We load small surface-mount parts into pocketed 8 mm carrier tape and ship them to assembly plants, where the tape feeds placement machines.
We need a 7 inch reel to wind, store, ship and feed that tape. It goes out with the goods and doesn't come back.

1. Fit EIA-481 / IEC 60286-3 equipment: outside diameter 178 ±1 mm; overall width 14.4 mm at most; arbor hole 13.0 +0.5/−0.2 mm; three keyways at 120°, at least 1.5 mm wide and reaching a 20.2 mm circle.
2. Guide tape 8.0 ±0.3 mm wide. The first turn lies on a diameter of at least 50 mm. The side faces stand 8.4 to 9.9 mm apart at the hub and 7.9 to 10.9 mm at the rim.
3. Hold 12.6 m of tape in 1.5 mm layers, with the last turn 3 mm below the rim.
4. An operator starts the tape by hand, without adhesive. At the end the tail comes free under the feeder's normal pull.
5. The tape left can be judged from the label side, down to the last metre, with the reel on the machine.
6. Provide a flat place for a 60 × 50 mm label.
7. Take 3 N of winding tension on a full reel, driven through one key, and a 10 N snag at the end of the tape.
8. A full reel weighs up to 150 g and gets picked up by one rim. Either side must stand twice that weight, pulling outward.
9. Surface resistance below 10^11 ohms, to ANSI/ESD S541.
10. Storage and use from −10 to 60 °C. Reels are not baked.
11. Empty mass 65 g at most, since we pay freight on it.
12. We use 1,000,000 a year. This is throwaway packaging, so cost matters more than anything beyond function. Scrap reels must go whole into a grinder, without sorting.

# The design

The standard fixes the outside, the bore and the tape channel. What remains is how to make two thin discs, held 9 mm apart, a million times a year, and how to keep them together.

I start with the loads. Winding stops 3 mm below the rim, at 86 mm radius, so 3 N of tension gives 3 × 0.086 = 0.26 N·m at the key. A 10 N snag on a 54 mm drum gives 10 × 0.027 = 0.27 N·m, practically the same. Neither is large. The harder case is the pick-up by one rim: twice 150 g is 3 N, pulling a flange outward some 62 mm beyond the drum.

**Two mouldings or one**

Plastic moulding is the obvious route at this volume. A one-piece reel would need no joint, but the tape channel is a deep undercut. Two side slides would have to form it, and each must travel about 85 mm before it clears the rim. That makes a wide, slow tool with few cavities, and it leaves parting lines on the drum and the tape faces. I prefer two pieces from plain open-and-shut tools, and accept a joint.

Two identical halves would save a tool. But the bore and keyways would then be split between pieces, and any error in joining would step them. Both faces would also need the same openings, while only one side needs a label. So the front moulding carries the whole hub, including the full bore, and the rear moulding is a flat flange.

**Flanges: stiffness against freight**

The width limit would allow flanges 2.5 mm thick; mass does not. Net of openings the two flanges cover about 430 cm², so each extra 0.1 mm adds about 4.5 g. At 1.2 mm the reel comes to 58 g; at 1.5 mm it would be about 72 g, over the limit. Going thinner costs strength. Treating the flange, away from its windows, as a strip as wide as the drum, 3 N × 62 mm on 54 × 1.2² / 6 mm³ gives about 14 MPa. High-impact polystyrene yields at roughly 20 MPa. At 0.9 mm the same sum gives about 26 MPa. I settle on 1.2 mm for both.

The tape faces are 9 mm apart. At the rim each slopes away by 0.5 mm over the last 2 mm, which leads the tape in and opens the mouth to 10 mm.

**The drum, and getting the tape to hold**

From 27 to 86 mm radius the winding has an area of π(86² − 27²) = 20,900 mm². Divided by 1.5 mm, that is 14.0 m of tape.

For the start of the tape I cut two slots, 3 mm wide, on opposite sides of the drum. A 1.5 mm tape passes through easily, and its tip comes out in an open 55° sector inside the drum. The kink at the slot's edge holds it until the next turns grip. There is no barb, so the tail can slide out at the end. A clip or hook would hold harder, but would stop that release.

The front flange has one window in line with a slot, 25 mm wide and running from 32.5 to 77 mm radius. A finger reaches the tape through it. When the winding has shrunk to 32.5 mm, π(32.5² − 27²) / 1.5, or about 0.7 m, is left. Beyond the hub, the rest of that face stays closed for the label. A 60 × 50 mm label sits against a raised line 16 mm above centre; a second line lies 62 mm below centre.

The rear flange has two larger windows over the same radii, with broad spokes between them. They remove about 4 g and let light through behind the front window. Their edges are bevelled on the tape side, so a leaning turn rides over them. The rear flange is the same after half a turn, so there is a window behind the front one whichever way round it is fitted.

**A hub that can be moulded**

A solid hub would sink and cool slowly. I core it from behind, leaving a drum wall of 1.5 mm, four radial walls of 1.1 mm and a 22.5 mm arbor sleeve with its own pockets. The hub has 0.6° of draft. Drum, radial walls and sleeve form two closed boxes with the flanges, which are meant to keep the drum round under the tape's squeeze.

The bore grows with the draft from 13.0 to 13.22 mm, inside the standard over its whole length. The keyways reach a 20.4 mm circle and are 1.7 mm wide at the tip, which leaves room for moulding tolerance. At 0.27 N·m the key presses with about 34 N on a flank of roughly 2.9 × 11 mm, or 1.1 MPa if it bears along its whole length. Draft makes it bear first near the front, where 0.6 mm of length would do at 20 MPa.

**Joining without a third material**

Screws or metal clips would spoil the grinding. Moulded snaps hold only at points, so the drum's ends could bow between them. Glue adds a material and a cure time. Ultrasonic welding takes moments and adds no material, provided that both pieces are the same resin.

Triangular ridges, 0.6 mm wide and 0.4 mm high, stand on the ends of the drum and radial walls. They melt down on the flat rear flange until the walls seat, so the drum's length sets the gap. The seam is about 208 mm long. On the drum it runs nearly up to the tape slots, so the tape can't bend the free ends inward. Draft narrows the drum's end to 1.3 mm, still wider than the flange is thick; that is why this wall starts at 1.5 mm.

The sleeve runs 1.1 mm past the drum and enters a 22.4 mm seat as a 22.2 mm spigot, which centres the flanges. Two lips on the rear flange enter the hub's hollows and line up the sectors. Both engage before the ridges touch. The spigot stops 0.1 mm below the rear face, clear of the welding horn.

Spare melt must not reach the tape. A ramped collar, 0.3 mm high, surrounds the drum with a narrow trap inside it. It lifts the tape's edge above the flash and leaves 8.7 mm at the hub.

**Resin, moulding and assembly**

Both pieces are high-impact polystyrene with colour and an antistatic additive. It flows well in thin walls, welds to itself, is cheap, and is still stiff at 60 °C. The front flange fills through three gates on a low ring round the bore, midway between the keyways. Their stubs stay out of the bore and rise no higher than the label lines. The rear flange's gates are still to be placed. Nothing is bought in.

Assembly: lay the rear flange tape side up, lower the front flange on to it until spigot and lips enter, turn the pair over, and weld through the rear flange. Then gauge the bore, gap and run-out.

**Check against the brief**

1. Equipment fit: met. 178 mm across; 11.7 mm wide over label lines and gate stubs, of 14.4 allowed; bore 13.0 to 13.22 mm; keyways as above.
2. Tape guidance: met as drawn, with a 54 mm drum (53.8 at its drafted end), 8.7 to 9 mm at the hub (8.4 to 9.9) and 10 mm at the rim's edge (7.9 to 10.9). Thin discs can warp, so the rim gap must be gauged on first samples.
3. Capacity: met, 14.0 m against 12.6 m.
4. Hand start and release: to be tested with real tape.
5. Tape left: met, visible from about 10.9 m down to 0.7 m. Above that the winding reaches past the window's outer edge at 77 mm radius, so one sees only that the reel is nearly full.
6. Label: met; on the upper line its corners reach 73 mm radius, on a face flat to 88 mm. The drum wall may leave a faint sink ring under it.
7. Winding and snag: the key has flank to spare; the hub as a whole is to be tested.
8. Pick-up by one rim: to be tested. The flanges pass the rough sum where they are solid, but only at room temperature, and it doesn't cover the rim across a window. With the front window's 25 mm taken out of the strip, 3 N × 56 mm gives about 24 MPa, above yield; the rear windows cut right across the strip. The face beside the strip helps, so both flanges must be worked out as plates at 60 °C; if they fail, the windows must shrink. The weld is another weak spot: the same sum on the drum's 1.3 mm end gives about 12 MPa against 15 to 20 MPa, and only if the wall ends fuse right across. Peel tests must show that; otherwise the drum's end must be made wider.
9. Surface resistance: to be tested; it depends on the additive.
10. Temperature: the resin softens only near 90 °C and suits the range, but is weaker when warm, so the pick-up is to be tested at 60 °C too.
11. Mass: met, 58 g; the limit is 65 g.
12. Volume and grinding: the processes suit a million a year, and one resin throughout needs no sorting. Cost is not costed; that needs quotes for tools, moulding and welding before release.

Two other weak points remain. The front window is bevelled only on the outside, so its tape-side edge is nearly square; if a leaning turn catches there in winding trials, it needs the rear windows' bevel. And solvents craze this resin and strip the additive, so reels may only be wiped with a damp cloth.

design.py (build123d, millimetres) builds the pieces and their assembly, and ends with product, the parts list, where each made piece names the folder of its shop programs. Its other words: joins: how the copies of a body hold; order: each copy with the way it comes from, and how far; yearly: how many are made in a year; spec: the ratings, loads, sizes and flows of such a product.

FILE: design.py
"""7 inch reel for 8 mm carrier tape: two mouldings, ultrasonically welded at the hub."""
from math import radians, sqrt, tan

from build123d import *


# Faces to EIA-481 / IEC 60286-3, for the arbor and for 8 mm tape
REEL_D = 178
BORE_D = 13
KEYWAYS = 3
KEY_CIRCLE_D = 20.4  # 20.2 at least, plus the moulding's tolerance
KEY_MOUTH_W = 2
KEY_TIP_W = 1.7  # 1.5 at least, plus the moulding's tolerance
TAPE_GAP = 9
DRUM_D = 54  # 50 at least; the drum's end welds wider than a flange is thick

# Both flanges
SURFACE_OHMS_MAX = 1e11  # dissipative packaging to ANSI/ESD S541
FLANGE_T = 1.2
RIM_BEVEL_W = 0.7
RIM_BEVEL_H = 0.2
LEAD_IN_W = 2  # guides the tape in between the rims
LEAD_IN_H = 0.5
PARTING_Z = LEAD_IN_H  # behind the rim's lead-in, where flash can't reach the tape
EDGE_DRAFT = 3  # on rims and openings
SLEEVE_D = 22.5
SECTORS = 2
SECTOR_D = 51
SECTOR_ANGLE = 55
TAPE_SLOT_W = 3
NOTCH_DEPTH = 1.3
WINDOW_FROM = 32.5
WINDOW_TO = 77
WINDOW_R = 5
WINDOW_BEVEL_ANGLE = 45

# Front flange
WINDOW_W = 25
WINDOW_RIM_R = 3.5
BOSS_H = 0.1
BOSS_RECESS_W = 2.4
BOSS_RECESS_TO = 10
GATE_R = 7.5
GATE_D = 1.3
GATE_STUB_H = 0.2
LABEL_LINE_YS = (16, -62)
LABEL_LINE_L = 37.5
LABEL_LINE_W = 0.6
LABEL_LINE_H = 0.3

# The hub is cored from behind; its sleeve holds the whole bore and centres the rear flange
DRAFT = 0.6
HUB_WALL = 1.1
KEY_RIB_W = 4.2
POCKET_R = 0.5
ROOT_R = 0.3
SPIGOT_D = 22.2
SPIGOT_PLAY = 0.1  # a side
SPIGOT_L = 1.1  # the sleeve ends just under the rear face, clear of the welding horn
SPIGOT_LEAD_IN = 0.2

# Rear flange: it is the same after half a turn, so it fits the hub either way round
REAR_WINDOWS = 2  # one lies behind the front window; the spokes root on the hub's closed boxes
REAR_WINDOW_ANGLE = 60
REAR_WINDOW_APEX = 17.5

# Weld joint: ridges on drum and radial walls melt right down on the flat flange and wet the walls' ends
RIDGE_W = 0.6
RIDGE_H = 0.4
DRUM_SEAM_R = (DRUM_D + SECTOR_D) / 4
DRUM_SEAM_ANGLE = 170  # up to the tape slots, so that the tape can't bend the drum's ends in
JOINT_FROM = 12.5  # the radius at which wall seams and lips begin
WALL_SEAM_INSET = 0.65  # from the sector's edge: nearer the hollow, which takes the spare melt
# Two lips line up the sectors; spare melt stays between the lips and a collar round the drum
LIP_T = 0.9
LIP_H = 1.5
LIP_LEAD_IN = 0.3
LIP_PLAY = 0.05  # a side; the hub's draft adds 0.1
TRAP_W = 0.4
COLLAR_H = 0.3  # leaves the tape 8.7 at the hub, where EIA-481 asks for 8.4 to 9.9
COLLAR_LAND = 0.5
COLLAR_W = 4


def drafted(outline, z, angle):
    """The outline drawn out from the parting to z; it narrows at this angle, or widens at a negative one."""
    parting = Plane.XY.offset(PARTING_Z)
    prisms = []
    for face in outline.faces():
        with BuildPart() as prism:
            with BuildSketch(parting):
                add(face)
            extrude(amount=z - PARTING_Z)
            draft(prism.faces().filter_by(Plane.XY, reverse=True), parting, angle if z > PARTING_Z else -angle)
        prisms.append(prism.solid())
    return Compound(prisms)


def fans(count, angle, apex=0):
    """Evenly spaced wedges that open outward, their tips at the radius apex."""
    reach = REEL_D / 2
    spread = reach * tan(radians(angle / 2))
    with BuildSketch() as fan:
        with PolarLocations(apex, count):
            Polygon((0, 0), (reach, -spread), (reach, spread), align=None)
    return fan.sketch


def arbor_hole():
    """EIA-481 arbor bore with its tapered, round-ended keyways."""
    mouth = sqrt(BORE_D**2 - KEY_MOUTH_W**2) / 2
    tip = (KEY_CIRCLE_D - KEY_TIP_W) / 2
    with BuildSketch() as hole:
        Circle(BORE_D / 2)
        with PolarLocations(0, KEYWAYS):
            Polygon((mouth, -KEY_MOUTH_W / 2), (tip, -KEY_TIP_W / 2),
                    (tip, KEY_TIP_W / 2), (mouth, KEY_MOUTH_W / 2), align=None)
        with PolarLocations(tip, KEYWAYS):
            Circle(KEY_TIP_W / 2)
    return hole.sketch


def hub_openings(sleeve_r=SLEEVE_D / 2):
    """What goes right through the reel: sectors, notches at the tape slots, and the arbor hole."""
    with BuildSketch() as openings:
        Circle(SECTOR_D / 2)
        Circle(sleeve_r, mode=Mode.SUBTRACT)
        add(fans(SECTORS, SECTOR_ANGLE), mode=Mode.INTERSECT)
        with PolarLocations(SECTOR_D / 2, SECTORS):
            Rectangle(2 * NOTCH_DEPTH, TAPE_SLOT_W)
        add(arbor_hole())
    return openings.sketch


def hub_boxes(inner_r):
    """The two covered hollows between drum and radial walls, from this radius outward."""
    with BuildSketch() as boxes:
        Circle(SECTOR_D / 2)
        Circle(inner_r, mode=Mode.SUBTRACT)
        for fan in fans(SECTORS, SECTOR_ANGLE).faces():
            offset(fan, HUB_WALL, mode=Mode.SUBTRACT)
        fillet(boxes.vertices(), POCKET_R)
    return boxes.sketch


def weld_ridges():
    """Energy directors for both halves of the drum and the four radial walls, standing on z = 0."""
    section = [(-RIDGE_W / 2, 0), (RIDGE_W / 2, 0), (0, RIDGE_H)]
    with BuildPart() as ridges:
        with BuildSketch(Plane.XZ.rotated((0, 0, 90 - DRUM_SEAM_ANGLE / 2))):
            with Locations((DRUM_SEAM_R, 0)):
                Polygon(*section, align=None)
        revolve(axis=Axis.Z, revolution_arc=DRUM_SEAM_ANGLE)
        with BuildSketch(Plane.YZ.rotated((0, 0, SECTOR_ANGLE / 2)).offset(JOINT_FROM)):
            with Locations((WALL_SEAM_INSET, 0)):
                Polygon(*section, align=None)
        mirror(extrude(amount=DRUM_SEAM_R - RIDGE_W - JOINT_FROM), Plane.YZ)
        mirror(about=Plane.XZ)
    return ridges.part


def flange_disc():
    """A plain flange; the tape runs against its face at z = 0."""
    rim = REEL_D / 2
    bevel_z = FLANGE_T - RIM_BEVEL_H
    lean = (bevel_z - PARTING_Z) * tan(radians(EDGE_DRAFT))
    with BuildPart() as disc:
        with BuildSketch(Plane.XZ):
            Polygon((0, 0), (rim - LEAD_IN_W, 0), (rim, LEAD_IN_H), (rim - lean, bevel_z),
                    (rim - RIM_BEVEL_W, FLANGE_T), (0, FLANGE_T), align=None)
        revolve(axis=Axis.Z)
    return disc.part


def hub():
    """Drum and radial walls, whose length is the tape gap, and the longer, cored arbor sleeve."""
    with BuildSketch() as sleeve_pockets:
        Circle(SLEEVE_D / 2 - HUB_WALL)
        Circle(BORE_D / 2 + HUB_WALL, mode=Mode.SUBTRACT)
        with PolarLocations(SLEEVE_D / 2, KEYWAYS):
            Rectangle(SLEEVE_D, KEY_RIB_W, mode=Mode.SUBTRACT)
        fillet(sleeve_pockets.vertices(), POCKET_R)
    with BuildSketch() as section:
        Circle(DRUM_D / 2)
        add([hub_openings(), hub_boxes(SLEEVE_D / 2), sleeve_pockets.sketch], mode=Mode.SUBTRACT)
        with PolarLocations(DRUM_D / 2, SECTORS):
            Rectangle(DRUM_D - SECTOR_D, TAPE_SLOT_W, mode=Mode.SUBTRACT)
    end = -TAPE_GAP - SPIGOT_L
    tip = SPIGOT_D / 2 - SPIGOT_L * tan(radians(DRAFT))
    with BuildPart() as walls:
        add(drafted(section.sketch, end, DRAFT))
        # All but the spigot ends at the tape gap
        with BuildSketch(Plane.XZ):
            Polygon((DRUM_D, -TAPE_GAP), (SPIGOT_D / 2, -TAPE_GAP), (tip, end + SPIGOT_LEAD_IN),
                    (tip - SPIGOT_LEAD_IN, end), (DRUM_D, end), align=None)
        revolve(axis=Axis.Z, mode=Mode.SUBTRACT)
    return walls.part


def pocket_floors(flange):
    """The faces at z = 0 that are walled in all round: those without a hole."""
    level = flange.faces().filter_by(Plane.XY).group_by(lambda face: abs(face.center().Z))[0]
    return level.filter_by(lambda face: not face.inner_wires())


def front_gates():
    """Where the melt enters the front flange: over the bore's wall, midway between the keyways."""
    return [Pos(Z=FLANGE_T + BOSS_H) * place for place in PolarLocations(GATE_R, KEYWAYS, 180 / KEYWAYS)]


def make_front_flange():
    with BuildSketch() as window:
        with Locations((WINDOW_FROM, 0)):
            Rectangle(WINDOW_TO - WINDOW_FROM, WINDOW_W, align=(Align.MIN, Align.CENTER))
        fillet(window.vertices().group_by(Axis.X)[0], WINDOW_R)
        fillet(window.vertices().group_by(Axis.X)[-1], WINDOW_RIM_R)
    with BuildPart() as front:
        add(flange_disc())
        # Window, bevelled on the outside
        add(drafted(window.sketch, FLANGE_T, -WINDOW_BEVEL_ANGLE), mode=Mode.SUBTRACT)
        add(drafted(window.sketch, 0, -EDGE_DRAFT), mode=Mode.SUBTRACT)
        # Raised guide lines for the label
        with BuildSketch(Plane.XY.offset(FLANGE_T)):
            with Locations(*[(0, y) for y in LABEL_LINE_YS]):
                SlotOverall(LABEL_LINE_L, LABEL_LINE_W)
        extrude(amount=LABEL_LINE_H, taper=EDGE_DRAFT)
        # Low ring round the bore, with three round-ended recesses
        with BuildSketch(Plane((0, 0, FLANGE_T), x_dir=(0, 1, 0))):
            Circle(SLEEVE_D / 2)
            with PolarLocations(BOSS_RECESS_TO / 2, KEYWAYS):
                SlotOverall(BOSS_RECESS_TO, BOSS_RECESS_W, mode=Mode.SUBTRACT)
        extrude(amount=BOSS_H)
        # The three broken-off gates stand on the ring, beside the bore and not in it
        with BuildSketch(*front_gates()):
            Circle(GATE_D / 2)
        extrude(amount=GATE_STUB_H)
        # Hub
        add(drafted(hub_openings(), FLANGE_T + BOSS_H, -EDGE_DRAFT), mode=Mode.SUBTRACT)
        add(drafted(hub_openings(), 0, -DRAFT), mode=Mode.SUBTRACT)
        add(hub())
        fillet(pocket_floors(front).edges(), ROOT_R)
        # Energy directors, as moulded: they melt away until the walls' ends seat
        with Locations(Location((0, 0, -TAPE_GAP), (180, 0, 0))):
            add(weld_ridges())
    return front.part


def make_rear_flange():
    seat = SPIGOT_D / 2 + SPIGOT_PLAY
    trap = DRUM_D / 2 + TRAP_W
    with BuildSketch() as windows:
        Circle(WINDOW_TO)
        Circle(WINDOW_FROM, mode=Mode.SUBTRACT)
        add(fans(REAR_WINDOWS, REAR_WINDOW_ANGLE, REAR_WINDOW_APEX), mode=Mode.INTERSECT)
        fillet(windows.vertices(), WINDOW_R)
    with BuildSketch() as centre:
        add(hub_openings(seat))
        Circle(seat)
    with BuildSketch() as lips:
        add(hub_boxes(JOINT_FROM))
        offset(amount=-LIP_PLAY)
        offset(amount=-LIP_T, mode=Mode.SUBTRACT)
        fillet([corner for lip in lips.faces() for corner in lip.inner_wires().vertices()], POCKET_R)
    with BuildPart() as rear:
        add(flange_disc())
        # Ramped collar that holds the tape's edge above the weld's flash
        with BuildSketch(Plane.XZ):
            Polygon((trap - COLLAR_H * tan(radians(EDGE_DRAFT)), 0), (trap, -COLLAR_H),
                    (trap + COLLAR_LAND, -COLLAR_H), (trap + COLLAR_W, 0), align=None)
        revolve(axis=Axis.Z)
        # Windows between broad spokes, bevelled on the tape's side
        add(drafted(windows.sketch, FLANGE_T, -EDGE_DRAFT), mode=Mode.SUBTRACT)
        add(drafted(windows.sketch, 0, -WINDOW_BEVEL_ANGLE), mode=Mode.SUBTRACT)
        # Seat for the sleeve, open to the sectors
        add([drafted(centre.sketch, z, -EDGE_DRAFT) for z in (0, FLANGE_T)], mode=Mode.SUBTRACT)
        # Lips that lead the hub's hollows into place
        add(drafted(lips.sketch, -LIP_H, DRAFT))
        chamfer([edge for end in rear.faces().group_by(Axis.Z)[0] for edge in end.outer_wire().edges()], LIP_LEAD_IN)
        fillet(pocket_floors(rear).edges(), ROOT_R)
    return rear.part


if __name__ == "__main__":
    assembly = Compound(children=[
        Location((0, 0, FLANGE_T), (180, 0, 0)) * make_rear_flange(),  # Rear flange-1
        Location((0, 0, FLANGE_T + TAPE_GAP)) * make_front_flange(),  # Front flange-1
    ])

BLUE = "#3f56a8 plastic"
product = {
    "name": "7 inch reel for 8 mm carrier tape",
    "yearly": 1000000,
    "pieces": {
        "Front flange": {"folder": "front_flange", "material": "HIPS", "finish": BLUE},
        "Rear flange": {"folder": "rear_flange", "material": "HIPS", "finish": BLUE},
    },
    # The weld is ultrasonic; its ridges are drawn unmelted, sunk into the rear flange
    "joins": [["Front flange-1", "Rear flange-1", "weld"]],
    # Spigot and lips locate the halves, and the pair is turned over for the horn
    "order": [{"put": ["Rear flange-1"]}, {"put": ["Front flange-1"], "from": [0, 0, 1], "travel": 20}],
    # No joint is listed: the whole reel turns on the arbor of a taping machine or feeder
    "spec": {
        "mates": [["Front flange-1", "reel 178"], ["Rear flange-1", "reel 178"]],
        "size": [REEL_D, REEL_D, TAPE_GAP + 2 * FLANGE_T + LABEL_LINE_H],
        "grams": 58,
        "range_c": [-10, 60],
        "rpm": 120,
        "surface_ohms_max": SURFACE_OHMS_MAX,
        "loads": [
            # The pull of a snagged tape on the drum
            {"on": "Front flange-1", "newtons": 10, "way": [1, 0, 0], "at": [0, DRUM_D / 2, FLANGE_T + TAPE_GAP / 2]},
            # Twice a full reel's weight on the rear rim, which peels the weld
            {"on": "Rear flange-1", "newtons": 3, "way": [0, 0, -1], "at": [0, REEL_D / 2 - LEAD_IN_W, FLANGE_T]},
        ],
    },
}
